# Tracked firefighting robot with water cannon

**Who needs it, and why**
- A rental firm hires robots to works fire brigades, ports and tunnel operators for fires that crews cannot approach.
- Operators change with every hire. The robots get bumped, hosed down and stored wet.

**What it does**
- It drives by remote control, pulls its own hoses and aims the water.
- The operator sees ahead by day and through smoke, and is warned of flammable gas.

**Targets**
- Flow: 40 L/s at a working pressure of 10 bar, changed remotely between jet and protective fog.
- Aim: level to at least 75° up and 40° to each side, also by hand if power fails.
- It stands unattended under the full jet at any aim, without anchors.
- It drags two charged hoses (2 kN) and travels at 1.4 m/s.
- It drives nose first off a 100 mm kerb without damage.
- Size, ready to work: at most 1,400 long, 1,000 wide and 1,200 mm high.
- Mass: at most 350 kg, for the vans' tail lifts.
- Supply: 48 V, 4.4 kW rated. One charge lasts 2 hours, with 20 minutes of driving at full power. It recharges within 8 hours.
- Protection: IP65. It keeps itself cool beside flames.
- A dead robot can be dragged from either of two rear points with 2.4 kN.

**Fits with**
- Two DN65 hoses, whose couplings have G2 1/2 male threads and seal on their flat ends.

**Service**
- The depot changes worn running gear with hand tools.

**Volume and cost**
- 100 a year.
- Build cost of at most €45,000 each, with at most €40,000 for all tooling.

**Design reasoning**

**The jet sets the layout**

The jet is the hardest load. At 10 bar water leaves at 44.7 m/s, so 40 L/s needs an opening of 900 mm². The reaction is 2 × 1 MPa × 900 mm² = 1,800 N. The worst aim is level and straight ahead, when it tips the robot backward.

Height is therefore expensive. A tilt joint stacked on the pan joint would put the jet about 700 mm above the floor, a moment of 1,260 N m. I put the tilt axis 149 mm in front of the pan axis instead, at 575 mm: 1,035 N m. The price is a waterway that rises from the pan joint, loops over to the right and comes down into the tilt joint from the side.

Against this stands the weight. Without ballast I estimate 285 kg, centred 124 mm ahead of the pedestal's axis. The rearmost wheel on the ground is the pivot. The belt's rear idler has to hang 40 mm above the ground run, or it would take the shocks that the sprung wheels should take. So a last wheel must reach under it. A 100 mm wheel, 22 mm clear of the idler, could stand 266 mm behind the pedestal's axis and give a margin of 1.05. A 72 mm wheel stands at 290 mm: 2,796 N × 0.414 m = 1,157 N m, a margin of 1.12. I take the small one. A 12% pump surge would use up even that, so the nose carries 40 kg of ballast: 425 mm of 150 × 80 steel bar, outside because the front bay is full, and centred 548 mm ahead of the pedestal's axis. 392 N × 0.838 m more gives 1.44.

This also settles the hull's material. Hull and decks weigh about 70 kg in steel. Aluminium of the same thickness would save some 46 kg, which more ballast would have to replace. Steel is also cheaper and easier to weld after rough hires. The sides are 6 mm S355, the belly 4 mm S235. The decks are 6 mm S355, screwed over foam gaskets onto an 8 mm rim.

**Pulling hoses with two tracks**

Two kilonewtons on two tracks, with eight-tooth sprockets at 60 mm pitch, asks 1,000 N × 0.0764 m = 76 N m each. A 2 kW motor at 4,000 rpm gives 4.8 N m; through 20:1 and its losses that is 88 N m, or 2.3 kN in all. At 200 rpm the belts run at 1.6 m/s.

The hull is 456 mm wide inside. Two motors in line with their gearboxes would need over 600 mm, so I use right-angle gearboxes and lay the motors along the hull. They sit at the front, where their weight works against the jet. That bay faces the fire, so it is lined with aramid felt.

The gearbox has a hollow output. A separate shaft runs in two 6207 bearings, 68 mm apart, in a flanged steel housing. At the 200 N m peak the belt pulls 2.6 kN, 44.5 mm outside the outer bearing, which then carries 2.6 × 112.5 / 68 = 4.3 kN plus its share of belt tension. Its static rating is about 15 kN.

**Kerbs**

For a 100 mm drop of the nose I take 10 kN on a front wheel, an estimate to be tested. This wheel has no spring, so its axle stands in the track frame and a 20 mm carrier together, bolted to a post on the hull side. At the journal's shoulder the axle sees 10 kN × 38 mm on a 20 mm section, 484 MPa. That rules out C45 and calls for quenched and tempered 42CrMo4.

The other three ground wheels on each side hang on arms of laser-cut plate, with coil springs fitted at 300 N and polyurethane buffers at both ends of travel. All this is built on one plate per side. Five M12 bolts and the carrier's two hold it to the hull, so the depot can exchange a whole side.

**One swivel, used twice**

Separate pan and tilt joints would mean two sets of parts at 100 a year. The cost target decides for one swivel, used in both places. A stainless spindle with a 66 mm bore carries the water through a crossed roller bearing. Pressure on the 75 mm seal gives 4.4 kN of thrust. The jet, aimed up, gives 1.8 kN × 0.149 m = 268 N m, about 290 with the barrel's weight. The equivalent load is 1.8 + 2 × 0.29 / 0.099 + 0.44 × 4.4 = 9.6 kN, against a static rating of 42.1 kN.

A 52:1 worm turns each joint. Its lead angle is 4.5°, so at rest it locks itself at any friction above about 0.08; whether it holds the aim without a brake while the jet shakes it is to be tested. A handwheel on its free end does the aiming when power fails. The jet passes 10 mm beside the pan axis and asks 18 N m plus seal friction; the drive gives 55. It passes through the tilt axis, so apart from seal friction tilt lifts only the barrel, with 110 N m.

In the nozzle a baffle leaves a 4 mm ring gap. A 500 N actuator slides the outer sleeve 25 mm between jet and fog. It pushes 80 mm off the axis, and the guides are 55 mm apart, so the sleeve would jam at a friction of 55 / 160 = 0.34. PTFE bands have about 0.1.

**Shapes for 100 a year**

The tooling limit rules out dies. Most flat pieces are laser cut, some of them bent, and most round ones are turned. Only the curved waterway and the handwheels are sand cast, in A356. The looping neck would need a complicated mould in one piece, so it is three flat castings welded together.

The main pipe is 88.9 × 3 stainless tube. Two inlets, each with a check valve, let one hose be changed while the other runs.

Motors, gearboxes, belts, bearings, batteries, radios, cameras and sensors are bought. Two 48 V, 30 Ah packs lie low in the middle. Leads run between them, main power on the right and most signals on the left. Most of those that leave the hull pass through glands, and those to the turret pass a clip and an eye that keep them off the pan handwheel. The sprinklers' hoses branch from the main pipe inside the pedestal.

**Building and mending it**

The hull is welded, its ballast before the rim, and painted first. Behind the ballast no torch reaches the rim's seam from outside, so there it is welded from inside, through the front hatch. Gear motors swing in through the front hatch and the bearing housings follow from outside. Each track frame goes on with its wheels, except the top roller. The idler then slides forward to admit the belt, and jack screws tension it. Trays, decks and batteries come next, then pipe, turret and pedestal.

The batteries are my main service compromise: pedestal, pipe and middle deck must come off to lift them out. Daily charging uses a socket in the rear wall.

**Check against the brief**

- Flow: the nozzle passes 40.2 L/s with 10 bar at its gap, if nothing is lost there. With 10 bar at the inlets it falls short: one velocity head in the 66 mm bore is already 0.7 bar. Missed by the losses of waterway and gap, to be measured. A smaller baffle must then widen the gap. Remote change between jet and fog: provided, fog to be tested.
- Aim: met, 0 to 85° and 45° each way. The handwheels cover the same range, but they also turn the gear motors, so the effort by hand is to be tested. Panned about 40° to one side, the tilt handwheel passes close to the pedestal, so hands stay off while motors are live: safe aiming by hand is missed. Both handwheels must plug on instead, from a holder that cuts the motors when one is taken; how they couple, and where the holder and its switch go, is still to be worked out.
- Standing: no tipping, margin 1.44 ahead; at 45° of pan, 732 N m sideways against about 1,120. Both hold for level ground and rest on the estimated mass and centre, so the finished robot is to be weighed and tested. Not sliding needs a friction of 0.56; without the ballast it would be 0.64. Missed on smooth wet floors, where the operator must raise the jet or lower the pressure. The controller therefore lowers the jet slowly from 45° up, where 0.29 is enough, and raises it again when a motion sensor on its board sees the robot creep, which the encoders of locked tracks cannot. Whether that catches a slide in time is to be tested on wet tiles. More ballast can't cure it, as even 350 kg would need 0.52; so the miss stays open, and the buyer must be asked whether a raised jet will do on such floors.
- Hoses: the drives give 2.3 kN, which leaves 0.3 kN for the tracks' own resistance, to be tested; but 2 kN needs a friction of 0.63 even with the ballast, so wet floors miss it: would the buyer accept less pull there? Speed: met, 1.6 m/s.
- Kerb: to be tested, with the ballast, whose lower edge should stay some 25 mm clear of the ground.
- Size: met, about 1,240 long with the nozzle level, 908 wide, 1,036 mm high at the taller antenna. Mass: by estimate 325 kg with the ballast; that is only 25 below the limit, so the scales must confirm it.
- Supply: 48 V, met. The 4.4 kW cover 2 kW at each motor's shaft and about 0.4 kW for the rest; with the motors' losses the packs give about 5.2 kW, within their 150 A. Energy: 1.6 kWh for driving and 0.8 for the 24 V side, against 2.88; to be tested. Charging: 60 Ah at the socket's 15 A takes about 4 hours, met with a charger to suit, which isn't included.
- IP65: to be tested. Bumps and wet storage: likewise; most steel outside is painted, zinc-plated or stainless, but the sealed wheel bearings' rings are bare. Cooling: to be tested; the camera gets only drifting mist.
- Seeing and gas warning: a pan-tilt camera, a thermal camera and a gas detector are fitted, to be tested in smoke. The operator's remote control isn't part of this design, so remote driving, the operator's view and the warning stay open until a set that suits both radios is chosen.
- Dragging: the eyes are rated at 800 kg in line and 300 kg, or 2.9 kN, across; the 4 mm wall is to be tested. Missed on floors that grip: the brakes have no hand release, so the tracks skid, and above a friction of 0.75 that takes more than 2.4 kN. A hand release that frees both brakes from outside the closed hull is still to be worked out.
- Hoses' threads: met, G2 1/2 with flat gaskets. Running gear by hand tools: met for belts, sprockets, wheels and arms; their pressed-in bearings and bushes need a press, so spare wheels and arms come with theirs fitted.
- Cost: not costed, so neither limit is shown to be kept; parts, labour and tooling must be priced before release. The shared swivel, sand castings, cut plate and bought drives serve it.

The model that follows has no smaller baffle, plug-on handwheels or hand release yet, and all three hold up its release.

design.py (build123d, millimetres) builds the pieces and their assembly, and ends with product, the parts list, where each made piece names the folder of its shop programs. Its other words: bodies: what moves as one, the first standing still; joins: how the copies of a body hold; joints: a tree, each at 0 in the pose drawn; stops: copies that meet at the end of a range; couples: gears, screws, belts and cables; springs: their two ends; cables: drawn only; order: each copy with the way it comes from, and how far; show: about six seconds of the product at work; yearly: how many are made in a year; spec: the ratings, loads, sizes and flows of such a product; drives: what moves each axis; tools: tool points with their payload; unit: two parts of one bought reducer or screw. Part 1 of 6:

FILE: design.py
"""Tracked firefighting robot with a water monitor. The nozzle end is -x, the left side -y, and x = 0 is the pedestal's axis."""
from functools import cache
from math import acos, asin, atan, atan2, cos, degrees, dist, hypot, pi, radians, sin, tan

from build123d import *


ON_FACE = (Align.CENTER, Align.CENTER, Align.MIN)
SIDES = (-1, 1)  # left, right
UP, DOWN, BACK, AHEAD = (0, 0, 1), (0, 0, -1), (1, 0, 0), (-1, 0, 0)
PITCH = {3: 0.5, 4: 0.7, 5: 0.8, 6: 1, 8: 1.25, 10: 1.5, 12: 1.75, 16: 2}  # ISO 261 coarse threads
FREE = {3: 3.4, 4: 4.5, 5: 5.5, 6: 6.6, 8: 9, 10: 11, 12: 13.5}  # ISO 273 clearance holes
TIGHT, WHEEL_TIGHT = 0.006, 0.015  # off the radius of a bearing's bore: N7 in a steel housing, P7 in an aluminium wheel that turns and grows warm
KEEN = 0.004  # on the radius of a shaft under a bearing, k5
SEALED = {8: (8.4, 14, 1), 10: (10.5, 16, 1.5), 16: (16.5, 24, 1.5)}  # the fine clearance hole under a bonded seal, and the seal's outside and thickness
CLINCH_HOLE = 8.7  # for an M6 clinch nut
SUNK_HEAD = 2.24  # head of an ISO 10642 screw, in diameters
CORD, CORD_GROOVE, CORD_DEPTH = 3, 4, 2.45  # O-rings and their radial grooves, ISO 3601


def polar(radius, angle, centre=(0, 0)):
    return centre[0] + radius * cos(radians(angle)), centre[1] + radius * sin(radians(angle))


def ring_of(radius, count, start=0):
    return [polar(radius, start + 360 * k / count) for k in range(count)]


def mirrored(points):
    """Each point on the left and on the right of the x axis."""
    return [(x, side * y) for x, y in points for side in SIDES]


def about(centres, pattern):
    return [(x + u, y + v) for x, y in centres for u, v in pattern]


def frame(origin, z, x):
    return Location(Plane(origin, x_dir=x, z_dir=z))


def across(point, y, side, turn=0):
    """A place at (x, z) of the side view, y from the middle, with its own z pointing outward."""
    return frame((point[0], side * y, point[1]), (0, side, 0), (cos(radians(turn)), 0, sin(radians(turn))))


def upright(y, thickness, side):
    """The place of a plate that is drawn in the side view and has its inner face y from the middle."""
    return frame((0, y + thickness if side > 0 else -y, 0), (0, -1, 0), (1, 0, 0))


def axis_of(place, way=(0, 0, 1)):
    return (place * Pos(way)).position - place.position


def radial(radius, angle, z):
    """A place on a cylinder about z, with its own z pointing outward."""
    return Rot(0, 0, angle) * Pos(radius, 0, z) * Rot(0, 90, 0)


FLIP = Rot(180, 0, 0)

# ---------------------------------------------------------------- hull and decks
DECK_Z, DECK_HALF, DECK_T = 393, 252, 6
FRONT_CREASE, REAR_CREASE = -162, 148
FRONT_SLOPE, REAR_SLOPE = 10, 19.5
FRONT_LENGTH, REAR_LENGTH = 363, 230
DECK_SEAM = 1.2  # each plate ends this far from a crease
GASKET_T, GASKET_GAP, SHIM_D = 3, 2, 12  # the foam is squeezed by a third, down to a steel shim at each screw
RIM_T, RIM_BEND = 8, 12
RIM_TOP, GASKET_Z = DECK_T + GASKET_GAP, -DECK_T - (GASKET_GAP + GASKET_T) / 2
RIM_UNDER = RIM_TOP + RIM_T
HULL_HALF, SIDE_T, BELLY_T, BELLY_BEND = 234, 6, 4, 5
HULL_IN = HULL_HALF - SIDE_T
HULL_FRONT, HULL_REAR, HULL_BOTTOM, REAR_LEAN, REAR_WALL_HEIGHT = -508, 300, 126, 12, 186.5
CHIN = 28  # the hull's chin is bevelled, so that the tracks meet a kerb first
BALLAST, BALLAST_Z = (80, 425, 150), 158  # 40 kg on the front wall, against the level jet; it clears the ground when the nose drops off a kerb
FLOOR_Z = HULL_BOTTOM + BELLY_T
FRONT = Pos(FRONT_CREASE, 0, DECK_Z) * Rot(0, -FRONT_SLOPE, 0)  # the top faces of the three deck plates
MIDDLE = Pos(0, 0, DECK_Z)
REAR = Pos(REAR_CREASE, 0, DECK_Z) * Rot(0, REAR_SLOPE, 0)
REAR_WALL = Pos(HULL_REAR, 0, HULL_BOTTOM) * Rot(0, REAR_LEAN, 0) * frame((0, 0, 0), (1, 0, 0), (0, 1, 0))
SCREW_Y, CROSS_SCREW_Y, HATCH_HALF = 240, 90, 214
DECKS = {  # place, ends, hatch in the rim under it, screws
    "front": (FRONT, (-FRONT_LENGTH, -DECK_SEAM), (-328, -38), mirrored([(-351, SCREW_Y), (-182, SCREW_Y), (-13, SCREW_Y), (-342, 120), (-13, CROSS_SCREW_Y)])),
    "middle": (MIDDLE, (FRONT_CREASE + DECK_SEAM, REAR_CREASE - DECK_SEAM), (-122, 110), mirrored([(-149, SCREW_Y), (-7, SCREW_Y), (135, SCREW_Y), (-149, CROSS_SCREW_Y), (135, CROSS_SCREW_Y)])),
    "rear": (REAR, (DECK_SEAM, REAR_LENGTH), (40, 192), mirrored([(14, SCREW_Y), (116, SCREW_Y), (218, SCREW_Y), (218, CROSS_SCREW_Y), (14, CROSS_SCREW_Y)])),
}
PANEL_HOLE = 22.3  # IEC 60947-5-1 panel cut-out
KEY_AT, START_AT, STOP_AT, CHARGE_AT = (0, 128), (0, 68), (111, 128), (111, 78)  # across and up the rear wall
EYES_AT = [(side * 212, 118) for side in SIDES]
PLATE_AT, PLATE_SIZE, PLATE_T = (-150, 118), (96, 52), 1
PLATE_HOLES = [(x, y) for x in (-43, 43) for y in (-21, 21)]
GLANDS_LEFT = [(-163, -160), (-136, -160), (-109, -160), (-82, -160), (-172, -118), (-143, -118), (-114, -118)]
GLANDS_FRONT = GLANDS_LEFT + [(-50, 140), (-290, -15), (-290, 18), (-307, 45)]
CONNECTORS_AT = mirrored([(-40, 85)])  # for camera and rear lamp, inside the pedestal; each uses poles of its own, so a swap does no harm
VENT_AT = (0, -85)  # the hull breathes inside the pedestal
GLAND_REAR = (70, 30)
ANTENNAS_AT = mirrored([(77, 181)])
FOOT_U, FOOT_W, FOOT_T = -150, 108, 18  # the monitor's foot on the front deck
FOOT_SCREWS = ring_of(55, 4, 45)

# inside the hull
BOSS_D, BOSS_H, BOSS_SPIGOT, BOSS_HOLE, TRAY_T = 16, 14, 10, 10.3, 5
TRAY_Z = FLOOR_Z + BOSS_H
FRONT_TRAY_X, FRONT_TRAY = -340, (270, 216)
REAR_TRAY_X, REAR_TRAY = 242, (100, 410)
FRONT_TRAY_SCREWS, REAR_TRAY_SCREWS = mirrored([(-112, 98), (125, 98)]), mirrored([(-38, 194), (38, 194)])
DRIVERS_AT, DRIVER_SCREWS = mirrored([(-48, 45)]), mirrored([(-70, 30), (70, 30)])
CONVERTER_AT, CONTROL_RADIO_AT = (80, 45), (80, -45)
VIDEO_RADIO_AT, BOARD_AT, CONTACTOR_AT, FUSE_AT = (0, -160), (0, -25), (0, 108), (0, 162)
UNIT_SCREWS = [(-40, 0), (40, 0)]
BOARD_SIZE, BOARD_T, BOARD_LIFT = (90, 210), 1.6, 12
BOARD_HOLES = mirrored([(-40, 100), (40, 100)]) + [(-40, 0), (40, 0)]
BOARD_PLUGS = {  # place and poles; each lead has a plug of its own, and coding keys let it into no other header
    "pan": (-31, -82, 5), "tilt": (-31, -57, 5), "nozzle": (-31, -32, 5), "left brake": (-31, -14, 2), "right brake": (-31, -2, 2), "contactor": (-31, 10, 2), "stop": (-31, 24, 2), "supply": (-31, 42, 2),
    "left lamp": (-31, 60, 2), "right lamp": (-31, 72, 2), "rear lamp": (-31, 84, 2), "sounder": (-31, 96, 2), "start": (12, 96, 2),
    "video radio": (31, -89, 4), "control radio": (31, -70, 4), "left driver": (31, -51, 4), "right driver": (31, -32, 4),
    "camera": (31, -13, 4), "rear sonar": (31, 11, 4), "front sonar": (31, 30, 4), "detector": (31, 49, 4), "weather": (31, 68, 4), "thermal": (31, 87, 4)}
BATTERY_X, BATTERY_Y, BATTERY, BATTERY_HANDLE = -9, 130, (186, 164, 205), (120, 16, 33)  # two packs, which lift out once the pedestal, the main pipe and the middle deck are off
BATTERIES_AT = mirrored([(BATTERY_X, BATTERY_Y)])
BATTERY_TERMINALS = [(60, 48), (-60, 48), (60, -48)]  # plus, minus, charging and data socket
CRADLE_T, CRADLE_H, PAD_T, BAR_T, TIE_L = 3, 40, 3, 5, 220
TIE_X = (BATTERY[0] + BOSS_D + 1) / 2  # the tie rods' bosses stop the pack lengthwise
TIE_RODS = [(side * TIE_X, 0) for side in SIDES]
BATTERY_Z = FLOOR_Z + CRADLE_T + PAD_T
BOSSES_AT = about([(FRONT_TRAY_X, 0)], FRONT_TRAY_SCREWS) + about([(REAR_TRAY_X, 0)], REAR_TRAY_SCREWS) + about(BATTERIES_AT, TIE_RODS)
LINING_AT, LINING = (-2, 235), (220, 190, 6)
FRONT_LINING_Z, FRONT_LINING, DECK_LINING_GAP = 236, (224, 148), 3  # the front bay faces the fire

# ---------------------------------------------------------------- running gear; places are (x, z), y is measured outward
TRACK_Y, BELT_W, BELT_T, BELT_CORD = 353, 150, 15, 4  # the cords lie BELT_CORD above the inner face
BELT_PITCH, BELT_LINKS, BELT_PHASE = 60, 37, 36
TREAD_H, GUIDE_H, GUIDE_W = 11, 18, 18
RAIL_Z = TREAD_H + BELT_T  # the belt's inner face on the ground
SPROCKET_AT, SPROCKET_TEETH, SPROCKET_T = (-437, 199), 8, 20
DRUM_R = round(SPROCKET_TEETH * BELT_PITCH / 2 / pi - BELT_CORD, 1)
ROLLER_AT, ROLLER_R = (4, 312), 38
OBLONG_AT, OBLONG_SLOPE, OBLONG_R, OBLONG_T, OBLONG_ENDS = (382, 130), 18, 50, 24, (-200, 20)  # its ends lie along its axis
IDLER_ALONG, IDLER_ABOVE, IDLER_R = 10, 10, 70  # from the oblong cover's axis; it stands clear of the floor and of the tail wheel by the travel of the springs
IDLER_AT = polar(IDLER_ABOVE, 90 - OBLONG_SLOPE, polar(IDLER_ALONG, -OBLONG_SLOPE, OBLONG_AT))
FRONT_WHEEL_R, ROAD_WHEEL_R, TAIL_WHEEL_R = 62, 50, 36
FRONT_WHEEL_AT = (-350, RAIL_Z + FRONT_WHEEL_R)
ROAD_WHEELS_AT = [(x, RAIL_Z + ROAD_WHEEL_R) for x in (-170, 10)]
TAIL_WHEEL_AT = (290, RAIL_Z + TAIL_WHEEL_R)  # it is small, so that it stands far back under the idler and props the robot against the level jet
SPRUNG_WHEELS_AT = [*ROAD_WHEELS_AT, TAIL_WHEEL_AT]
WHEEL_BEARING, HUB_W, GROOVE_W = (20, 47, 14), 76, 24  # 6204
WHEEL_Y = TRACK_Y - HUB_W / 2
WIDE_WHEEL_W, DISH, END_WASHER = 111, 9, (9, 28, 3)
FRAME_Y, FRAME_T, SKIRT_Y, SKIRT_T = 276, 8, 422, 8
FRAME_OUT, SKIRT_OUT = FRAME_Y + FRAME_T, SKIRT_Y + SKIRT_T
STANDOFFS_AT, STANDOFF_HOLE = [(-240, 165), (-70, 270), (-45, 175), (90, 250), (270, 185)], 20.3
# The front wheel has no spring: a carrier takes its 10 kN of a 100 mm drop up to a post on the hull's side
TRACK_POST_X, TRACK_POST_Z, TRACK_POST_W, CARRIER_T = -338, (130, 284), 30, 20
CARRIER_BOLTS = [(TRACK_POST_X, z) for z in (168, 256)]
SPACERS_AT = [(-141, 222), (-196, 173), (-18, 262), (44, 196), (115, 167), (128, 125)]
FRONT_SPACER_AT = (-360, 164)  # between the drum and the front wheel; it holds the side plate's front ear
ARM_AXLE, ARM_R, ARM_T, ARM_Y = (-80, -45), 20, 20, 289  # the axle as seen from the pivot
TAIL_AXLE, ARM_WAYS = (-65, -59), (1, 1, -1)  # the tail arm is turned over and trails, so that its pivot is clear of the tensioner
ARM_SWING, ARM_PLAY = (-5, 12), 1  # down and up from where the robot's weight holds it; along its pivot, which covers the plate's tolerance
ARM_ANGLE = degrees(atan2(ARM_AXLE[1], ARM_AXLE[0]))
PIVOTS_AT = [(x - way * u, z - v) for (x, z), (u, v), way in zip(SPRUNG_WHEELS_AT, (ARM_AXLE, ARM_AXLE, TAIL_AXLE), ARM_WAYS)]
ARM_STOP_D, ARM_STOP_FLATS, BUFFER_D = 20, (17, 9), 28  # spanner size and height; a polyurethane sleeve cushions each stop
REBOUND_STOP = polar(ARM_R + BUFFER_D / 2, ARM_ANGLE - ARM_SWING[0] + 90, polar(44, ARM_ANGLE - ARM_SWING[0]))
BUMP_STOP = polar(ARM_R + BUFFER_D / 2, ARM_ANGLE - ARM_SWING[1] - 90, polar(40, ARM_ANGLE - ARM_SWING[1]))
ARM_STOPS_AT = [(x + way * u, z + v) for (x, z), way in zip(PIVOTS_AT, ARM_WAYS) for u, v in (REBOUND_STOP, BUMP_STOP)]
SPRING_SEAT, SPRING_Y = (ARM_AXLE[0], ARM_AXLE[1] + 34), ARM_Y + ARM_T / 2  # as seen from the pivot
SPRING_WIRE, SPRING_D, SPRING_COILS, SPRING_FREE, SPRING_FITTED = 4.5, 28, 9.5, 89, 80  # 300 N as fitted, which is a road wheel's share of the weight
SPRING_FEET = [(x + way * SPRING_SEAT[0], z + SPRING_SEAT[1]) for (x, z), way in zip(PIVOTS_AT, ARM_WAYS)]
BRACKET_T, BRACKET_TAB = 10, 20
OBLONG_SCREWS = (-68, -110, -152)
JACK_X, JACK_BLOCK, JACK_SCREWS, JACK_AXIS = -25, (12, 48, 16), (-17, 17), 8  # the tensioner
IDLER_TRAVEL = (-20, 8)  # back to fit the belt, before the jacks go on; on to tension it
COLLAR_D, COLLAR_H = 32, 13
DRIVE_BEARING, DRIVE_SEAL = (35, 72, 17), (35, 52, 7)  # 6207
HUB_FLANGE_R, HUB_FLANGE_T, HUB_SPIGOT_D, HUB_END = 71, 12, 90, 94  # the bearing housing, from the hull's outer face
HUB_SCREWS = ring_of(57.5, 4, 45)
DRIVE_BEARINGS_Z = (-2, 66)
SPROCKET_Z = TRACK_Y - SPROCKET_T / 2 - HULL_HALF
DRUM_SCREWS = ring_of(40, 4, 45)
GEARBOX, GEARBOX_RATIO, MOTOR_FACE = 110, 20, 137
GEARBOX_Y = HULL_IN - GEARBOX / 2
MOTOR_SCREWS = ring_of(65, 4, 45)

# ---------------------------------------------------------------- waterway
PIPE_Z, PIPE_D, PIPE_WALL, PIPE_ENDS = 476, 88.9, 3, (-190, 110)  # DN80 tube between the flanges' faces
PIPE_FLANGE_D, PIPE_FLANGE_T, PIPE_SOCKET, PIPE_REGISTER, PIPE_BORE = 134, 16, 6, 88, 78
PIPE_SCREWS = ring_of(57, 6)
SADDLE_X, SADDLE_T, SADDLE_SCREW_Y = 42, 20, 58
SADDLE_GAP, SADDLE_LUG, SADDLE_BOLT_H, SADDLE_BOLT_Y, SADDLE_SLOT = 5, (20, 130, 30), 18, 50, (16, 10)  # it is bolted to the deck's lug through slots, at the height that the pipe has
TAPPINGS_X = (-20, 20)  # for the sprinklers
BEND_D, BORE, REGISTER, SPIGOT_L = 82, 66, 76, 10
WELD_SPIGOT, WELD_LAP, WELD_FLAT, WELD_BEVEL = 74, 4, 35, 3  # the spigot centres a weld and backs its root; its flat clocks the bends
DRAFT, FLANGE_CONE, BLEND = 2, 8, 4
Y_D, Y_FORK, Y_SPLAY, BRANCH_D, BRANCH_BORE, BRANCH_L = 100, 164, 40, 88, 70, 108
STUB_L, STUB_BORE, STUB_SPIGOT, STUB_LAP, STUB_PITCH = 27, 74, 80, 5, 2  # the casting won't swing in the lathe, so each branch's threaded end is a welded stub
INLET_D, INLET_L, INLET_LAP, VALVE_D, VALVE_T = 104, 40, 13, 85, 5  # the ring screws onto the stub and clamps the check valve's seat
INLET_THREAD, INLET_PITCH, HOSE_GASKET, HOSE_GASKET_ROOM = 75.18, 2.309, (52, 80, 4), (81, 3.5)  # ISO 228 G2 1/2 for a DN65 hose coupling, whose end seals on the gasket
DRAIN_ALONG, DRAIN_DOWN = 72, 52
Y_PLACE = frame((PIPE_ENDS[1], 0, PIPE_Z), (1, 0, 0), (0, 1, 0))
BRANCHES = [Pos(0, 0, Y_FORK) * Rot(0, side * Y_SPLAY, 0) for side in SIDES]
DRAIN = BRANCHES[1] * Pos(0, -DRAIN_DOWN, DRAIN_ALONG) * Rot(90, 0, 0)

# the swivel that pan and tilt share; z = 0 is the face that it is bolted on
HOUSING_R, HOUSING_BACK, GEAR_ROOM_D, PILOT_D, PILOT_H = 74, 96, 112, 94, 3
COVER_Z, COVER_T, DRAW_GAP = 70, 8, 0.5  # the cover lands on the bearing and not on the housing, so its screws clamp the split ring at any tolerance
HOUSING_H, COVER_TOP = COVER_Z - DRAW_GAP, COVER_Z + COVER_T
THIN_CORD, THIN_GROOVE, THIN_ROOM = 2, 2.65, 1.6  # the O-rings that seal cover, worm cap and gear head are squeezed by a fifth
SWIVEL_BEARING, SWIVEL_BEARING_Z = (80, 120, 16), 56  # crossed rollers take the water's thrust of 4.4 kN and the jet's moment of 290 N m
WATER_SEAL, GREASE_SEAL, GREASE_SEAL_Z = (75, 85, 7), (75, 90, 8), 10  # both lips run on the stainless spindle
SEAL_LIP, WEEP_ROOM_D = (75.8, 3), 86  # bore and thickness of the lip that backs the water seal; a leak leaves from the room above it
WEEP_D, WEEP = 3, radial(HOUSING_R, 182, 8)
SWIVEL_H, SPINDLE_FLANGE_D, SPINDLE_FLANGE_T, SEAT_FLANGE_T = 95, 116, 5, 14
HOUSING_SCREW_R, SPINDLE_SCREWS = 68, ring_of(49.5, 6, 30)
STOP_RING_D, STOP_RING_T, STOP_LUG_ANGLE, SWIVEL_STOP = 112, 5, 210, (6.4, 15, 11)
PAN_LUG_W, TILT_LUG_W = 14, 20  # from the middle of its range, the lug meets a stop after 48 degrees in pan and 45 in tilt
STOP_RING_Z = SWIVEL_H - SPINDLE_FLANGE_T - STOP_RING_T
HOUSING_SCREWS = [polar(HOUSING_SCREW_R, angle) for angle in (51, 120, 168, 228, 309)]  # through cover and housing, two diameters into the casting
COVER_SCREWS = [polar(HOUSING_SCREW_R, angle) for angle in (20, 84, 290, 340)]
COVER_TAP = 10  # these holes end above the worm's bore
SWIVEL_STOPS = [polar(HOUSING_SCREW_R, STOP_LUG_ANGLE + side * 60) for side in SIDES]  # their screws hold the cover too
MODULE, TEETH, WHEEL_FACE, HELIX, BACKLASH = 2, 52, 18, 4.5, 0.15
WHEEL_PITCH_R = MODULE * TEETH / 2 / cos(radians(HELIX))
WHEEL_RIM_R = 55  # the wheel's rim is throated, so that its teeth wrap round the worm and bear along a line
WORM_X, WORM_Z, WORM_LEAD, WORM_THREAD = 65, 38, 6.3, 44
WORM_PITCH_R = WORM_X - WHEEL_PITCH_R
WORM_BEARING, WORM_SHOULDER, WORM_ENDS, WORM_SEAL = (15, 32, 9), 56, (-98, 150), (12, 22, 7)  # 7002
WORM_PLAY = 0.1  # at each end
WORM_AXIS = Pos(WORM_X, 0, WORM_Z) * Rot(90, 0, 0)  # its z points to the handwheel
WORM_SCREWS = ring_of(22, 4, 45)
NIPPLE = Pos(HOUSING_R + 6, 0, HOUSING_H)
HANDWHEEL_D, HANDWHEEL_RIM, HANDWHEEL_HUB, CRANK_R = 122, 16, 28, 45
PIN_FROM_END = 14
PAN_HANDWHEEL, TILT_HANDWHEEL = WORM_ENDS[1] - PIN_FROM_END, 300  # along the worm
# The monitor's four leads are held clear of the pan handwheel by a clip on the base elbow and by an eye in the pan stop ring's lug
CLIP_AT, CLIP_BOSS_D = (-328, -44, 440), 20
EYE_AT, EYE_D, EYE_HOLE, EYE_GRIP = polar(98, STOP_LUG_ANGLE), 32, 20, 14

# the monitor; each bend is (straight lead, centre-line radius, angle, straight tail)
PAN_X, PAN_Z, PAN_RANGE = -312, 540, 45
ELEVATION, TILT_RANGE, TILT_MIDDLE = 65, (0, 85), 42
TILT_Y, TILT_WORM_SLOPE = 150, 19
BASE_BEND = (20, PAN_Z - PIPE_Z - 20, 90, PIPE_ENDS[0] - PAN_X - (PAN_Z - PIPE_Z - 20))
ARCH_BEND, ARCH_SKEW = (24, 108, 125, 0), 12  # the neck is three flat castings welded together
KNEE_R, FALL_SLOPE, FALL_L = 84, 34, 167
OUTLET_BEND = (18, 47, 90, 83)
POSTS_X, POST_H, POST_D, POST_HEAD, POST_PIP, MAST_X, MAST_H, MAST_D = (56, 172), 200, 30, 28, 11, 112, 210, 40
GRIP_L, STEM_H = 106, 69


def bend_end(lead, radius, angle, tail):
    """Where a bend ends that starts at the origin along z and turns toward x."""
    return Pos(radius, 0, lead) * Rot(0, angle, 0) * Pos(-radius, 0, tail)


PAN_SEAT = Pos(PAN_X, 0, PAN_Z)
BASE_PLACE = PAN_SEAT * FLIP
ARCH_PLACE = PAN_SEAT * Pos(0, 0, SWIVEL_H) * Rot(0, 0, 90 - ARCH_SKEW)
ARCH_END = ARCH_PLACE * bend_end(*ARCH_BEND)
ARCH_WAY, FALL_WAY = axis_of(ARCH_END), Vector(-cos(radians(FALL_SLOPE)), 0, -sin(radians(FALL_SLOPE)))
KNEE_BEND = (0, KNEE_R, ARCH_WAY.get_angle(FALL_WAY), 0)
KNEE_PLACE = frame(ARCH_END.position, ARCH_WAY, FALL_WAY - ARCH_WAY * FALL_WAY.dot(ARCH_WAY))
TILT_X, LOOP_Y, TILT_Z = (KNEE_PLACE * bend_end(*KNEE_BEND)).position + FALL_WAY * FALL_L
FALL_BEND = (20, LOOP_Y - TILT_Y - 20, 90, FALL_L - (LOOP_Y - TILT_Y - 20))
FALL_PLACE = frame((TILT_X, TILT_Y, TILT_Z), (0, 1, 0), -FALL_WAY)
TILT_SEAT = frame((TILT_X, TILT_Y, TILT_Z), (0, -1, 0), (-sin(radians(TILT_WORM_SLOPE)), 0, cos(radians(TILT_WORM_SLOPE))))
SEATS, SPINDLE_TURNS = (PAN_SEAT, TILT_SEAT), (0, TILT_MIDDLE - ELEVATION)
SPINDLES = [seat * Rot(0, 0, turn) for seat, turn in zip(SEATS, SPINDLE_TURNS)]
WORMS = [seat * WORM_AXIS * Rot(0, 0, TEETH * turn) for seat, turn in zip(SEATS, SPINDLE_TURNS)]
JET = Vector(-cos(radians(ELEVATION)), 0, sin(radians(ELEVATION)))
OUTLET_PLACE = frame((TILT_X, TILT_Y - SWIVEL_H, TILT_Z), (0, -1, 0), JET)
NOZZLE = frame((OUTLET_PLACE * bend_end(*OUTLET_BEND)).position, JET, (JET.Z, 0, -JET.X))  # its x is the nozzle's upper side
POST_FACES = [Pos(x + side * POST_HEAD / 2, 0, POST_H) * Rot(0, side * 90, 0) for x, side in zip(POSTS_X, SIDES)]
MAST = Pos(MAST_X, 0, MAST_H) * Rot(0, 0, ARCH_SKEW - 90)  # its x points to the rear
JUNCTION_SCREWS_Z = (-10, -26)

# the nozzle, from its flange's face
NOZZLE_FLANGE_T, BARREL_D, BARREL_L, SHAPER_SEAT, SHAPER_L = 12, 88, 118, 22, 28
YOKE_T, LUG_T, SLEEVE_D, SLEEVE_Z, SLEEVE_THREAD, NOZZLE_L, STROKE = 8, 8, 122, (53, 112, 142), 100, 155, 25
GUIDES_Z, GUIDE_BAND, BARREL_GAP = (58, 113), (1.5, 5.6), 0.25  # the sleeve rides on two PTFE bands and never on the barrel; it would lock at a friction of 0.34, and they have 0.1
FOG_TEETH, FOG_SLOT, FOG_DEPTH = 18, 6, 6
ROD_X, ACTUATOR_MOTOR_X = 80, 117
ACTUATOR_SCREWS, THERMAL_SCREWS = mirrored([(72, 18), (104, 18)]), mirrored([(-92, 42), (-74, 42)])

# ---------------------------------------------------------------- pedestal and fittings; heights are above the deck
PEDESTAL_R, PEDESTAL_T, SHELL_H, PEDESTAL_H, CAP_R = 130, 3, 250, 287, 105
REAR_ARCH, FRONT_ARCH = (70, 102), (50, PIPE_Z - DECK_Z)  # radius, height of its centre
LUG, LUG_ANGLES = (24, 20, 20), (50, -50, 150, -150)
SIDE_BOX_X, SIDE_BOX_Y, SIDE_BOX_H, SIDE_VENT_AT = (-100, 75), -145, 190, (56, -131)
DETECTOR = Pos(0, SIDE_BOX_Y, 147) * Rot(90, 0, 0)
DETECTOR_SCREWS = [(-58, -22), (58, -22)]
SPRINKLER_Z, SPRINKLER_REACH = 160, 22
SPRINKLERS = [frame((SIDE_BOX_X[1], -123, SPRINKLER_Z), (1, 0, 0), (0, 1, 0)), Rot(0, 0, -12) * frame((0, PEDESTAL_R, SPRINKLER_Z), (0, 1, 0), (-1, 0, 0))]
SPRINKLER_SCREWS = [(0, 22)]
CAMERA = MIDDLE * Pos(0, 0, PEDESTAL_H)
CAMERA_SCREWS, CAMERA_D, CAMERA_BASE_H, CAMERA_AXIS_H, CAMERA_BALL = ring_of(79, 4), 120, 57, 171, 66
LAMP_PIVOT, LAMP_FORK, LAMP_CENTRE, LAMP_R, LAMP_W = 22, 30, (20, 42), 33, 92
LAMPS_AT, REAR_LAMP_Z = mirrored([(-322, 170)]), 226
BOX_U, BOX, BOX_T = -307, (90, 170, 50), 2
BOX_LUGS = mirrored([(-24, BOX[1] / 2 - BOX_T), (24, BOX[1] / 2 - BOX_T)])
BOX_GROMMETS = [Pos(0, side * BOX[1] / 2, 32) * Rot(-side * 90, 0, 0) for side in SIDES] + [Pos(BOX[0] / 2, -55, 30) * Rot(0, 90, 0)]
FRONT_SONAR, SOUNDER_AT = Pos(-BOX[0] / 2, 0, 28) * Rot(0, -90, 0), (-18, 25)
SONAR_U, SONAR_UP, SONAR_SCREWS, SONAR_FOOT_SCREWS = 152, 35, [(-17, 0), (17, 0)], mirrored([(26, 16)])


# ---------------------------------------------------------------- features that many pieces share
def outline(points):
    """A closed sketch through points (u, v) or (u, v, corner): a positive corner is a radius, a negative one a chamfer."""
    with BuildSketch() as sketch:
        with BuildLine():
            Polyline([point[:2] for point in points], close=True)
        make_face()
        for u, v, *corner in points:
            if corner:
                vertex = sketch.vertices().sort_by_distance((u, v, 0))[0]
                fillet(vertex, corner[0]) if corner[0] > 0 else chamfer(vertex, -corner[0])
    return sketch.sketch


def section(points):
    """The half section (radius, z) of a round piece."""
    return Plane.XZ * outline(points)


def turned(points):
    with BuildPart() as piece:
        revolve(section(points), Axis.Z)
    return piece.part


def sleeve(bore, outside, length, edge=0.4):
    return [(bore / 2, 0, -edge), (outside / 2, 0, -edge), (outside / 2, length, -edge), (bore / 2, length, -edge)]


def groove(radius, z, depth=CORD_DEPTH, width=CORD_GROOVE):
    """Four points of a half section that rises along z: a groove centred on z."""
    return [(radius, z - width / 2), (radius - depth, z - width / 2), (radius - depth, z + width / 2), (radius, z + width / 2)]


def drilled(d, depth):
    """Holes that go down from the current places."""
    Cylinder(d / 2, depth, align=(Align.CENTER, Align.CENTER, Align.MAX), mode=Mode.SUBTRACT)


def tapped(d, depth):
    """Blind threads that go down from the current places, with the tap drill's run-out under them."""
    drilled(d, depth)
    drilled(round(d - PITCH[d], 1), depth + 3 * PITCH[d])


def at_height(z, points):
    return Locations([(x, y, z) for x, y in points])


def keyseat(place, width, length, depth):
    """A round-ended seat for a DIN 6885 A key, along the x of a place on a shaft's skin."""
    extrude(place * outline_of_key(width, length), amount=-depth, mode=Mode.SUBTRACT)


def outline_of_key(width, length):
    with BuildSketch() as sketch:
        SlotOverall(length, width)
    return sketch.sketch


# ---------------------------------------------------------------- hull
def deck_line(depth, radius):
    """The deck's side view, depth under its top: front end, both creases, rear end."""
    front, rear = (FRONT * Pos(-FRONT_LENGTH, 0, -depth)).position, (REAR * Pos(REAR_LENGTH, 0, -depth)).position
    return [(front.X, front.Z), (FRONT_CREASE + depth * tan(radians(FRONT_SLOPE / 2)), DECK_Z - depth, radius),
            (REAR_CREASE - depth * tan(radians(REAR_SLOPE / 2)), DECK_Z - depth, radius), (rear.X, rear.Z)]


def wall_tops():
    """Where the outer faces of the front and the rear wall meet the rim."""
    end, crease = deck_line(RIM_UNDER, 0)[:2]
    return (HULL_FRONT, crease[1] - (crease[0] - HULL_FRONT) * tan(radians(FRONT_SLOPE))), polar(REAR_WALL_HEIGHT, 90 - REAR_LEAN, (HULL_REAR, HULL_BOTTOM))


@cache
def make_hull_side():
    front, rear = wall_tops()
    corner = BELLY_BEND + BELLY_T
    with BuildPart() as side:
        extrude(outline([(HULL_FRONT + CHIN, HULL_BOTTOM, corner), (HULL_FRONT, HULL_BOTTOM + CHIN, corner), front, *deck_line(RIM_UNDER, RIM_BEND)[1:3], rear, (HULL_REAR, HULL_BOTTOM, corner)]), SIDE_T)
        with Locations(SPROCKET_AT):
            Hole(HUB_SPIGOT_D / 2 + 0.2)
            with Locations(HUB_SCREWS):
                Hole(FREE[10] / 2)
        with Locations(STANDOFFS_AT):
            Hole(STANDOFF_HOLE / 2)
    return side.part


def make_hull_belly():
    front, rear = wall_tops()
    corner = BELLY_BEND + BELLY_T
    heel, chin = HULL_REAR - BELLY_T * tan(radians(45 - REAR_LEAN / 2)), CHIN + BELLY_T * tan(radians(22.5))
    with BuildPart() as belly:
        extrude(Plane.XZ * outline([front, (HULL_FRONT, HULL_BOTTOM + CHIN, corner), (HULL_FRONT + CHIN, HULL_BOTTOM, corner), (HULL_REAR, HULL_BOTTOM, corner), rear, polar(BELLY_T, 180 - REAR_LEAN, rear),
                                    (heel, FLOOR_Z, BELLY_BEND), (HULL_FRONT + chin, FLOOR_Z, BELLY_BEND), (HULL_FRONT + BELLY_T, HULL_BOTTOM + chin, BELLY_BEND), (HULL_FRONT + BELLY_T, front[1])]), HULL_IN, both=True)
        with at_height(FLOOR_Z, BOSSES_AT):
            drilled(BOSS_HOLE, BELLY_T)
        with Locations(REAR_WALL):
            with Locations(KEY_AT, START_AT, STOP_AT, CHARGE_AT):
                drilled(PANEL_HOLE, BELLY_T)
            with Locations(EYES_AT):
                drilled(SEALED[8][0], BELLY_T)
            with Locations(PLATE_AT), Locations(PLATE_HOLES):
                drilled(3, BELLY_T)
    return belly.part


def make_ballast():
    """Its rear face, which is welded to the front wall, lies at x = 0."""
    with BuildPart() as ballast:
        Box(*BALLAST, align=(Align.MAX, Align.CENTER, Align.MIN))
        chamfer(ballast.faces().sort_by(Axis.X)[0].edges(), 5)
    return ballast.part


def hatch(name):
    start, end = DECKS[name][2]
    with BuildSketch() as sketch:
        with Locations(((start + end) / 2, 0)):
            RectangleRounded(end - start, 2 * HATCH_HALF, 8)
    return sketch.sketch


def make_hull_rim():
    with BuildPart() as rim:
        extrude(Plane.XZ * outline(deck_line(RIM_TOP, RIM_BEND + RIM_T) + deck_line(RIM_UNDER, RIM_BEND)[::-1]), DECK_HALF, both=True)
        for name, (place, _, _, screws) in DECKS.items():
            extrude(place * hatch(name), -2 * RIM_UNDER, mode=Mode.SUBTRACT)
            with Locations(place), Locations(screws):
                drilled(6, 2 * RIM_UNDER)
    return rim.part


def deck_outline(name):
    start, end = DECKS[name][1]
    return outline([(start, -DECK_HALF, 2), (end, -DECK_HALF, 2), (end, DECK_HALF, 2), (start, DECK_HALF, 2)])


def deck_plate(name):
    """A deck plate, hanging under z = 0, with its countersinks."""
    extrude(deck_outline(name), -DECK_T)
    with Locations(DECKS[name][3]):
        CounterSinkHole(FREE[6] / 2, 3 * SUNK_HEAD, counter_sink_angle=90)


def make_front_deck():
    with BuildPart() as deck:
        deck_plate("front")
        with Locations((FOOT_U, 0)), Locations(FOOT_SCREWS):
            Hole(SEALED[10][0] / 2)
        with Locations(GLANDS_FRONT):
            Hole(6)  # M12 x 1.5
        with Locations(LAMPS_AT):
            Hole(3)
    return deck.part


def make_middle_deck():
    with BuildPart() as deck:
        deck_plate("middle")
        with Locations(VENT_AT):
            Hole(6)  # M12 x 1.5
        with Locations(ANTENNAS_AT + CONNECTORS_AT):
            Hole(8)  # M16 x 1.5
    return deck.part


def make_rear_cover():
    with BuildPart() as cover:
        deck_plate("rear")
        with Locations(GLAND_REAR):
            Hole(6)  # M12 x 1.5
        with Locations((SONAR_U, 0)), Locations(SONAR_FOOT_SCREWS):
            Hole(2.5)
    return cover.part


def gasket(name):
    with BuildPart() as sheet:
        extrude(deck_outline(name), GASKET_T)
        extrude(hatch(name), GASKET_T, mode=Mode.SUBTRACT)
        with Locations(DECKS[name][3]):
            Hole(SHIM_D / 2 + 0.25)
    return sheet.part


def make_front_gasket():
    return gasket("front")


def make_middle_gasket():
    return gasket("middle")


def make_rear_gasket():
    return gasket("rear")


def plate(size, thickness, corner, *patterns):
    """A flat rectangle with patterns of holes, each (diameter, places)."""
    with BuildPart() as sheet:
        with BuildSketch():
            RectangleRounded(*size, corner)
            for d, places in patterns:
                with Locations(places):
                    Circle(d / 2, mode=Mode.SUBTRACT)
        extrude(amount=thickness)
    return sheet.part


FRONT_TRAY_TAPS = about(DRIVERS_AT, DRIVER_SCREWS) + about([CONVERTER_AT, CONTROL_RADIO_AT], UNIT_SCREWS)
REAR_TRAY_TAPS = about([VIDEO_RADIO_AT, CONTACTOR_AT, FUSE_AT], UNIT_SCREWS)


def make_front_tray():
    return plate(FRONT_TRAY, TRAY_T, 6, (FREE[6], FRONT_TRAY_SCREWS), (4, FRONT_TRAY_TAPS))


def make_rear_tray():
    return plate(REAR_TRAY, TRAY_T, 6, (FREE[6], REAR_TRAY_SCREWS), (4, REAR_TRAY_TAPS), (4.2, about([BOARD_AT], BOARD_HOLES)))


def make_controller_board():
    return plate(BOARD_SIZE, BOARD_T, 3, (3.2, BOARD_HOLES))


def make_rating_plate():
    return plate(PLATE_SIZE, PLATE_T, 2, (FREE[3], PLATE_HOLES))


@cache
def make_battery_pad():
    return plate((BATTERY[0], BATTERY[1] - 8), PAD_T, 4)


@cache
def make_battery_bar():
    with BuildPart() as bar:
        add(plate((2 * TIE_X + 22, BATTERY_HANDLE[1] + 30), BAR_T, 5, (FREE[6], TIE_RODS)))
        with BuildSketch():
            RectangleRounded(BATTERY_HANDLE[0] + 6, BATTERY_HANDLE[1] + 4, 3)
        extrude(amount=BAR_T, mode=Mode.SUBTRACT)
    return bar.part


@cache
def make_heat_lining():
    return plate(LINING[:2], LINING[2], 10)


def make_front_lining():
    return plate(FRONT_LINING, LINING[2], 10)


def make_deck_lining():
    with BuildPart() as lining:
        with BuildSketch():
            offset(hatch("front"), -DECK_LINING_GAP)
            for d, places in ((18, GLANDS_FRONT), (24, about([(FOOT_U, 0)], FOOT_SCREWS))):
                with Locations(places):
                    Circle(d / 2, mode=Mode.SUBTRACT)
            with Locations([(x - 4, y) for x, y in LAMPS_AT]):
                SlotCenterToCenter(8, 12, mode=Mode.SUBTRACT)
            with Locations([(x + 4, y) for x, y in GLANDS_FRONT if x > DECKS["front"][2][1] - 20]):
                SlotCenterToCenter(8, 18, mode=Mode.SUBTRACT)
        extrude(amount=LINING[2])
    return lining.part


def channel(width, height, thickness, radius):
    """The end view of a bent U that stands on v = 0; width is outside."""
    half, inside = width / 2, width / 2 - thickness
    return outline([(-half, height), (-half, 0, radius + thickness), (half, 0, radius + thickness), (half, height),
                    (inside, height), (inside, thickness, radius), (-inside, thickness, radius), (-inside, height)])


@cache
def make_battery_cradle():
    with BuildPart() as cradle:
        extrude(Plane.YZ * channel(BATTERY[1] + 2 * CRADLE_T + 1, CRADLE_H, CRADLE_T, 3), TIE_X + 13, both=True)
        with Locations(TIE_RODS):
            Hole(BOSS_D / 2 + 0.4)
    return cradle.part


TRAY_BOSS = [(0, 0.5 - BELLY_T), (BOSS_SPIGOT / 2, 0.5 - BELLY_T, -0.5), (BOSS_SPIGOT / 2, 0), (BOSS_D / 2, 0), (BOSS_D / 2, BOSS_H, -0.5), (0, BOSS_H)]


@cache
def make_tray_boss():
    with BuildPart() as boss:
        revolve(section(TRAY_BOSS), Axis.Z)
        with Locations((0, 0, BOSS_H)):
            tapped(6, 11)
    return boss.part


STANDOFF = [(0, -5), (10, -5, -0.5), (10, 0), (15, 0), (15, FRAME_Y - HULL_HALF, -0.5), (0, FRAME_Y - HULL_HALF)]


@cache
def make_standoff():
    with BuildPart() as standoff:
        revolve(section(STANDOFF), Axis.Z)
        with Locations((0, 0, FRAME_Y - HULL_HALF)):
            tapped(12, 21)
    return standoff.part


TRACK_POST_TAPS = [Pos(0, z - TRACK_POST_Z[0], FRAME_Y - HULL_HALF) for _, z in CARRIER_BOLTS]


@cache
def make_track_post():
    """It stands along y, with the face that is welded to the hull on z = 0."""
    with BuildPart() as post:
        Box(TRACK_POST_W, TRACK_POST_Z[1] - TRACK_POST_Z[0], FRAME_Y - HULL_HALF, align=(Align.CENTER, Align.MIN, Align.MIN))
        with Locations(TRACK_POST_TAPS):
            tapped(12, 25)
    return post.part


@cache
def make_deck_lug():
    """Its round face lies at x = 0 and fits the inside of the pedestal."""
    inside = PEDESTAL_R - PEDESTAL_T - 0.1
    with BuildPart() as lug:
        with BuildSketch():
            Rectangle(*LUG[:2], align=(Align.MAX, Align.CENTER))
            with Locations(Pos(-inside, 0) * Rot(0, 0, 90)):
                Circle(inside, mode=Mode.INTERSECT)
        extrude(amount=LUG[2])
        with Locations(radial(0, 0, LUG[2] / 2)):
            tapped(6, 12)
    return lug.part


# ---------------------------------------------------------------- running gear
def on_oblong(x, y=0, start=OBLONG_AT):
    """A point of the side view, x along the oblong cover."""
    return polar(y, 90 - OBLONG_SLOPE, polar(x, -OBLONG_SLOPE, start))


JACK_TAPS = [on_oblong(JACK_X, y, IDLER_AT) for y in JACK_SCREWS]
CARRIER_EDGE = [(-376, 116, 10), (-358, 140, 20), (-358, 272, 12)]  # the front edge of frame and carrier passes the sprocket's drum


def idler_end():
    """The tail that both plates of a track share, from its upper edge round to its lower one."""
    tail = OBLONG_ENDS[1] + OBLONG_R - 4
    return [(*on_oblong(tail, OBLONG_R), OBLONG_R - 1), (*on_oblong(tail, -OBLONG_R), OBLONG_R - 1)]


def tensioner_holes():
    with Locations(on_oblong(sum(IDLER_TRAVEL) / 2, 0, IDLER_AT)):
        SlotCenterToCenter(IDLER_TRAVEL[1] - IDLER_TRAVEL[0], WHEEL_BEARING[0] + 0.3, rotation=-OBLONG_SLOPE, mode=Mode.SUBTRACT)
    with Locations(JACK_TAPS):
        Circle(3, mode=Mode.SUBTRACT)


@cache
def make_track_frame():
    with BuildPart() as plate_:
        with BuildSketch():
            add(outline([(-376, 50, 20), *CARRIER_EDGE, (-40, 300, 20), (-16, 336, 14), (24, 336, 14), (60, 298, 20),
                         (*on_oblong(-220, OBLONG_R + 8), 40), *idler_end(), (352, 88, 20), (304, 50, 20)]))
            tensioner_holes()
            for d, places in ((20, [FRONT_WHEEL_AT, ROLLER_AT, *PIVOTS_AT]), (FREE[12], STANDOFFS_AT + CARRIER_BOLTS + ARM_STOPS_AT), (FREE[8], SPACERS_AT)):
                with Locations(places):
                    Circle(d / 2, mode=Mode.SUBTRACT)
            with Locations([(x, z + SPRING_FITTED + BRACKET_T / 2) for x, z in SPRING_FEET]):
                Rectangle(BRACKET_TAB + 0.4, BRACKET_T + 0.3, mode=Mode.SUBTRACT)
        extrude(amount=FRAME_T)
    return plate_.part

@cache
def make_axle_carrier():
    with BuildPart() as carrier:
        with BuildSketch():
            ear = [(-368, 154, 10), (-368, 170, 8), (-358, 182, 10)]
            add(outline([(-376, 62, 14), CARRIER_EDGE[0], (-364, 132, 20), *ear, CARRIER_EDGE[2], (-322, 272, 12), (-304, 178, 40), (-304, 130, 40), (-322, 62, 14)]))
            for d, places in ((20, [FRONT_WHEEL_AT]), (FREE[12], CARRIER_BOLTS), (8, [FRONT_SPACER_AT])):
                with Locations(places):
                    Circle(d / 2, mode=Mode.SUBTRACT)
        extrude(amount=CARRIER_T)
    return carrier.part


@cache
def make_side_plate():
    with BuildPart() as plate_:
        with BuildSketch():
            add(outline([(-276, 132, 6), (-298, 160, 40), (-336, 164, 30), (-352, 154, 10), (-378, 152, 6), (-380, 170, 8), (-356, 194, 30), (-344, 270, 14), (-22, 307), (79, 298, 20), (127, 285, 30), (*on_oblong(-216, OBLONG_R + 2), 20), *idler_end(),
                         (*on_oblong(-170, -OBLONG_R), 20), (119, 104, 10), (80, 134, 30), (24, 133, 10), (10, 106, 12), (-14, 106, 12), (-34, 128, 10)]))
            with Locations(ROLLER_AT):
                Circle(ROLLER_R + 3, mode=Mode.SUBTRACT)
            tensioner_holes()
            with Locations(*SPACERS_AT, FRONT_SPACER_AT):
                Circle(FREE[8] / 2, mode=Mode.SUBTRACT)
            with Locations([on_oblong(x) for x in OBLONG_SCREWS]):
                Circle(3, mode=Mode.SUBTRACT)
        extrude(amount=SKIRT_T)
    return plate_.part


OBLONG_POCKET_DEPTH = 21


def oblong_pocket():
    tail = OBLONG_ENDS[1] + 40
    half = [(tail, 41, 40), (-74, 41, 10), (-74, 6, 9), (-60, 6, 4)]  # room for the tensioner, with a boss for the first screw
    return outline(half + [(x, -y, r) for x, y, r in half[::-1]])


@cache
def make_oblong_cover():
    with BuildPart() as cover:
        with BuildSketch():
            with Locations((sum(OBLONG_ENDS) / 2, 0)):
                SlotCenterToCenter(OBLONG_ENDS[1] - OBLONG_ENDS[0], 2 * OBLONG_R)
        extrude(amount=OBLONG_T)
        chamfer(cover.edges().group_by(Axis.Z)[-1], 1)
        extrude(oblong_pocket(), OBLONG_POCKET_DEPTH, mode=Mode.SUBTRACT)
        with at_height(OBLONG_T, [(x, 0) for x in OBLONG_SCREWS]):
            CounterBoreHole(FREE[6] / 2, 5.5, 6)
    return cover.part


@cache
def make_jack_block():
    with BuildPart() as block:
        Box(*JACK_BLOCK, align=ON_FACE)
        with Locations([(0, y) for y in JACK_SCREWS]):
            Hole(FREE[6] / 2)
        with Locations(radial(JACK_BLOCK[0] / 2, 0, JACK_AXIS)):
            drilled(8, JACK_BLOCK[0])
    return block.part


@cache
def make_spring_bracket():
    """Its origin is the spring's axis; the tab at -y passes into the track frame."""
    back = FRAME_OUT - SPRING_Y
    with BuildPart() as bracket:
        extrude(outline([(-BRACKET_TAB / 2, back - FRAME_T + 2), (BRACKET_TAB / 2, back - FRAME_T + 2), (BRACKET_TAB / 2, back), (16, back), (16, 15, 10),
                         (-16, 15, 10), (-16, back), (-BRACKET_TAB / 2, back)]), BRACKET_T)
        Hole(5)
    return bracket.part


def arm_outline():
    """From the pivot, between both stops, to the spring's seat."""
    x, seat = SPRING_SEAT
    with BuildSketch() as sketch:
        with Locations((ARM_AXLE[0] / 2, ARM_AXLE[1] / 2)):
            SlotCenterToCenter(dist(ARM_AXLE, (0, 0)), 2 * ARM_R, rotation=ARM_ANGLE)
        add(outline([(x - 16, ARM_AXLE[1]), (x + 24, seat - 10), (x + 24, seat), (x - 16, seat, 2)]))
    return sketch.sketch


def bored_arm(blank, axle):
    with BuildPart() as arm:
        extrude(blank, ARM_T)
        Hole(11.5)  # for a 20 x 23 wrapped bush
        with Locations(axle):
            Hole(10)
        with Locations(Pos(*SPRING_SEAT, ARM_T / 2) * Rot(-90, 0, 0)):
            drilled(10, 13)
    return arm.part


@cache
def make_swing_arm():
    return bored_arm(arm_outline(), ARM_AXLE)


@cache
def make_tail_arm():
    """A swing arm whose eye hangs lower, for the small wheel."""
    with BuildSketch() as blank:
        add(arm_outline())
        SlotCenterPoint((Vector(ARM_AXLE) + Vector(TAIL_AXLE)) / 2, TAIL_AXLE, 2 * ARM_R)
        fillet(blank.vertices().sort_by_distance(polar(ARM_R, ARM_ANGLE + 180, TAIL_AXLE))[0], 8)
    return bored_arm(blank.sketch, TAIL_AXLE)


SPRING_SPIGOT = [(0, -9), (5.015, -9, -0.5), (5.015, 0), (8.5, 0), (8.5, 9, -2.5), (0, 9)]
ROOT_FLATS = (10, 26)  # a spanner holds the pin by them while its nut is tightened; size, and where they start
ROOT_WASHER = (17, 30, 3)  # ISO 7089, 300 HV: it carries the nut over the reamed hole
JOURNAL_R = 9.985  # g6 once it is plated


def axle_root(thickness, flange_d):
    """M16 and a pilot through the plates, from the frame's inner face to the rim of the flange."""
    return [(0, -36), (6, -36, -0.5), (6, -ROOT_FLATS[1]), (8, -ROOT_FLATS[1], -1.5), (8, -1), (6.5, -1), (6.5, 2), (JOURNAL_R, 2, -0.5), (JOURNAL_R, thickness), (flange_d / 2, thickness)]


def journal(z):
    """The end of an axle whose wheel starts at z."""
    return [(13.5, z), (JOURNAL_R, z), (JOURNAL_R, z + HUB_W + 0.1, -0.8), (0, z + HUB_W + 0.1)]


PIVOT_PIN = axle_root(FRAME_T, 32) + [(16, ARM_Y - FRAME_Y), (9.98, ARM_Y - FRAME_Y), (9.98, ARM_Y - FRAME_Y + ARM_T + ARM_PLAY, -0.8), (0, ARM_Y - FRAME_Y + ARM_T + ARM_PLAY)]
FIXED_AXLE = axle_root(FRAME_T, 32) + [(16, WHEEL_Y - FRAME_Y - 6), (13.5, WHEEL_Y - FRAME_Y - 3)] + journal(WHEEL_Y - FRAME_Y)
FRONT_AXLE = axle_root(FRAME_T + CARRIER_T, 40) + [(20, WHEEL_Y - FRAME_Y - 2, -1), (13.5, WHEEL_Y - FRAME_Y - 2)] + journal(WHEEL_Y - FRAME_Y)  # quenched and tempered bar: 480 MPa at 10 kN
WHEEL_AXLE = [(0, 0.5), (10.015, 0.5, -1), (10.015, ARM_T), (13.5, ARM_T)] + journal(WHEEL_Y - ARM_Y)
IDLER_HALF, IDLER_SHOULDER = SKIRT_OUT + COLLAR_H - TRACK_Y - 0.5, HUB_W / 2 - WHEEL_BEARING[2]
IDLER_AXLE = [(0, -IDLER_HALF), (JOURNAL_R, -IDLER_HALF, -0.8), (JOURNAL_R, -IDLER_SHOULDER), (12, -IDLER_SHOULDER), (12, IDLER_SHOULDER), (JOURNAL_R, IDLER_SHOULDER),
              (JOURNAL_R, IDLER_HALF, -0.8), (0, IDLER_HALF)]
IDLER_SLEEVE, AXLE_COLLAR = sleeve(20.2, 28, WHEEL_Y - FRAME_OUT), sleeve(20.2, COLLAR_D, COLLAR_H)
ARM_STOP_L = ARM_Y + ARM_T - FRAME_OUT
ARM_STOP = [(0, 0), (ARM_STOP_D / 2, 0, -0.4), (ARM_STOP_D / 2, ARM_STOP_L, -1), (0, ARM_STOP_L)]
PLATE_SPACER = [(0, 0), (8, 0, -0.5), (8, SKIRT_Y - FRAME_OUT, -0.5), (0, SKIRT_Y - FRAME_OUT)]
FRONT_SPACER_L, FRONT_SPACER_STUD, FRONT_SPACER_FLATS = SKIRT_Y - FRAME_OUT - CARRIER_T, 16, (13, 9)  # its stud screws into the carrier; spanner size and height
FRONT_SPACER = [(0, -FRONT_SPACER_STUD), (4, -FRONT_SPACER_STUD, -0.8), (4, -2.5), (3.1, -2.5), (3.1, 0), (8, 0, -0.5), (8, FRONT_SPACER_L, -0.5), (0, FRONT_SPACER_L)]


def spanner_flats(size, z, end=Location()):
    """Two flats from z on, along the z of a place."""
    with Locations([end * Pos(side * (size / 2 + 3), 0, z) for side in SIDES]):
        Box(6, 40, 20, align=ON_FACE, mode=Mode.SUBTRACT)


def pin_with_screw(profile, both_ends=False, flats=False):
    with BuildPart() as pin:
        revolve(section(profile), Axis.Z)
        with Locations([Pos(0, 0, profile[-1][1])] + [Pos(0, 0, profile[0][1]) * FLIP] * both_ends):
            tapped(8, 16)
        if flats:
            spanner_flats(*ROOT_FLATS, FLIP)
    return pin.part


@cache
def make_spring_spigot():
    return turned(SPRING_SPIGOT)


@cache
def make_pivot_pin():
    return pin_with_screw(PIVOT_PIN, flats=True)


@cache
def make_fixed_axle():
    return pin_with_screw(FIXED_AXLE, flats=True)


@cache
def make_front_axle():
    return pin_with_screw(FRONT_AXLE, flats=True)


@cache
def make_wheel_axle():
    return pin_with_screw(WHEEL_AXLE)


@cache
def make_idler_axle():
    return pin_with_screw(IDLER_AXLE, both_ends=True)


@cache
def make_plate_spacer():
    return pin_with_screw(PLATE_SPACER, both_ends=True)


@cache
def make_front_spacer():
    with BuildPart() as spacer:
        add(pin_with_screw(FRONT_SPACER))
        spanner_flats(FRONT_SPACER_FLATS[0], FRONT_SPACER_L - FRONT_SPACER_FLATS[1])
    return spacer.part


@cache
def make_arm_stop():
    with BuildPart() as stop:
        revolve(section(ARM_STOP), Axis.Z)
        Hole(6)  # M12
        spanner_flats(ARM_STOP_FLATS[0], ARM_STOP_L - ARM_STOP_FLATS[1])
    return stop.part


@cache
def make_idler_sleeve():
    return turned(IDLER_SLEEVE)


@cache
def make_axle_collar():
    return turned(AXLE_COLLAR)


@cache
def make_suspension_spring():
    return turned(sleeve(SPRING_D - 2 * SPRING_WIRE, SPRING_D, SPRING_FITTED, 1))
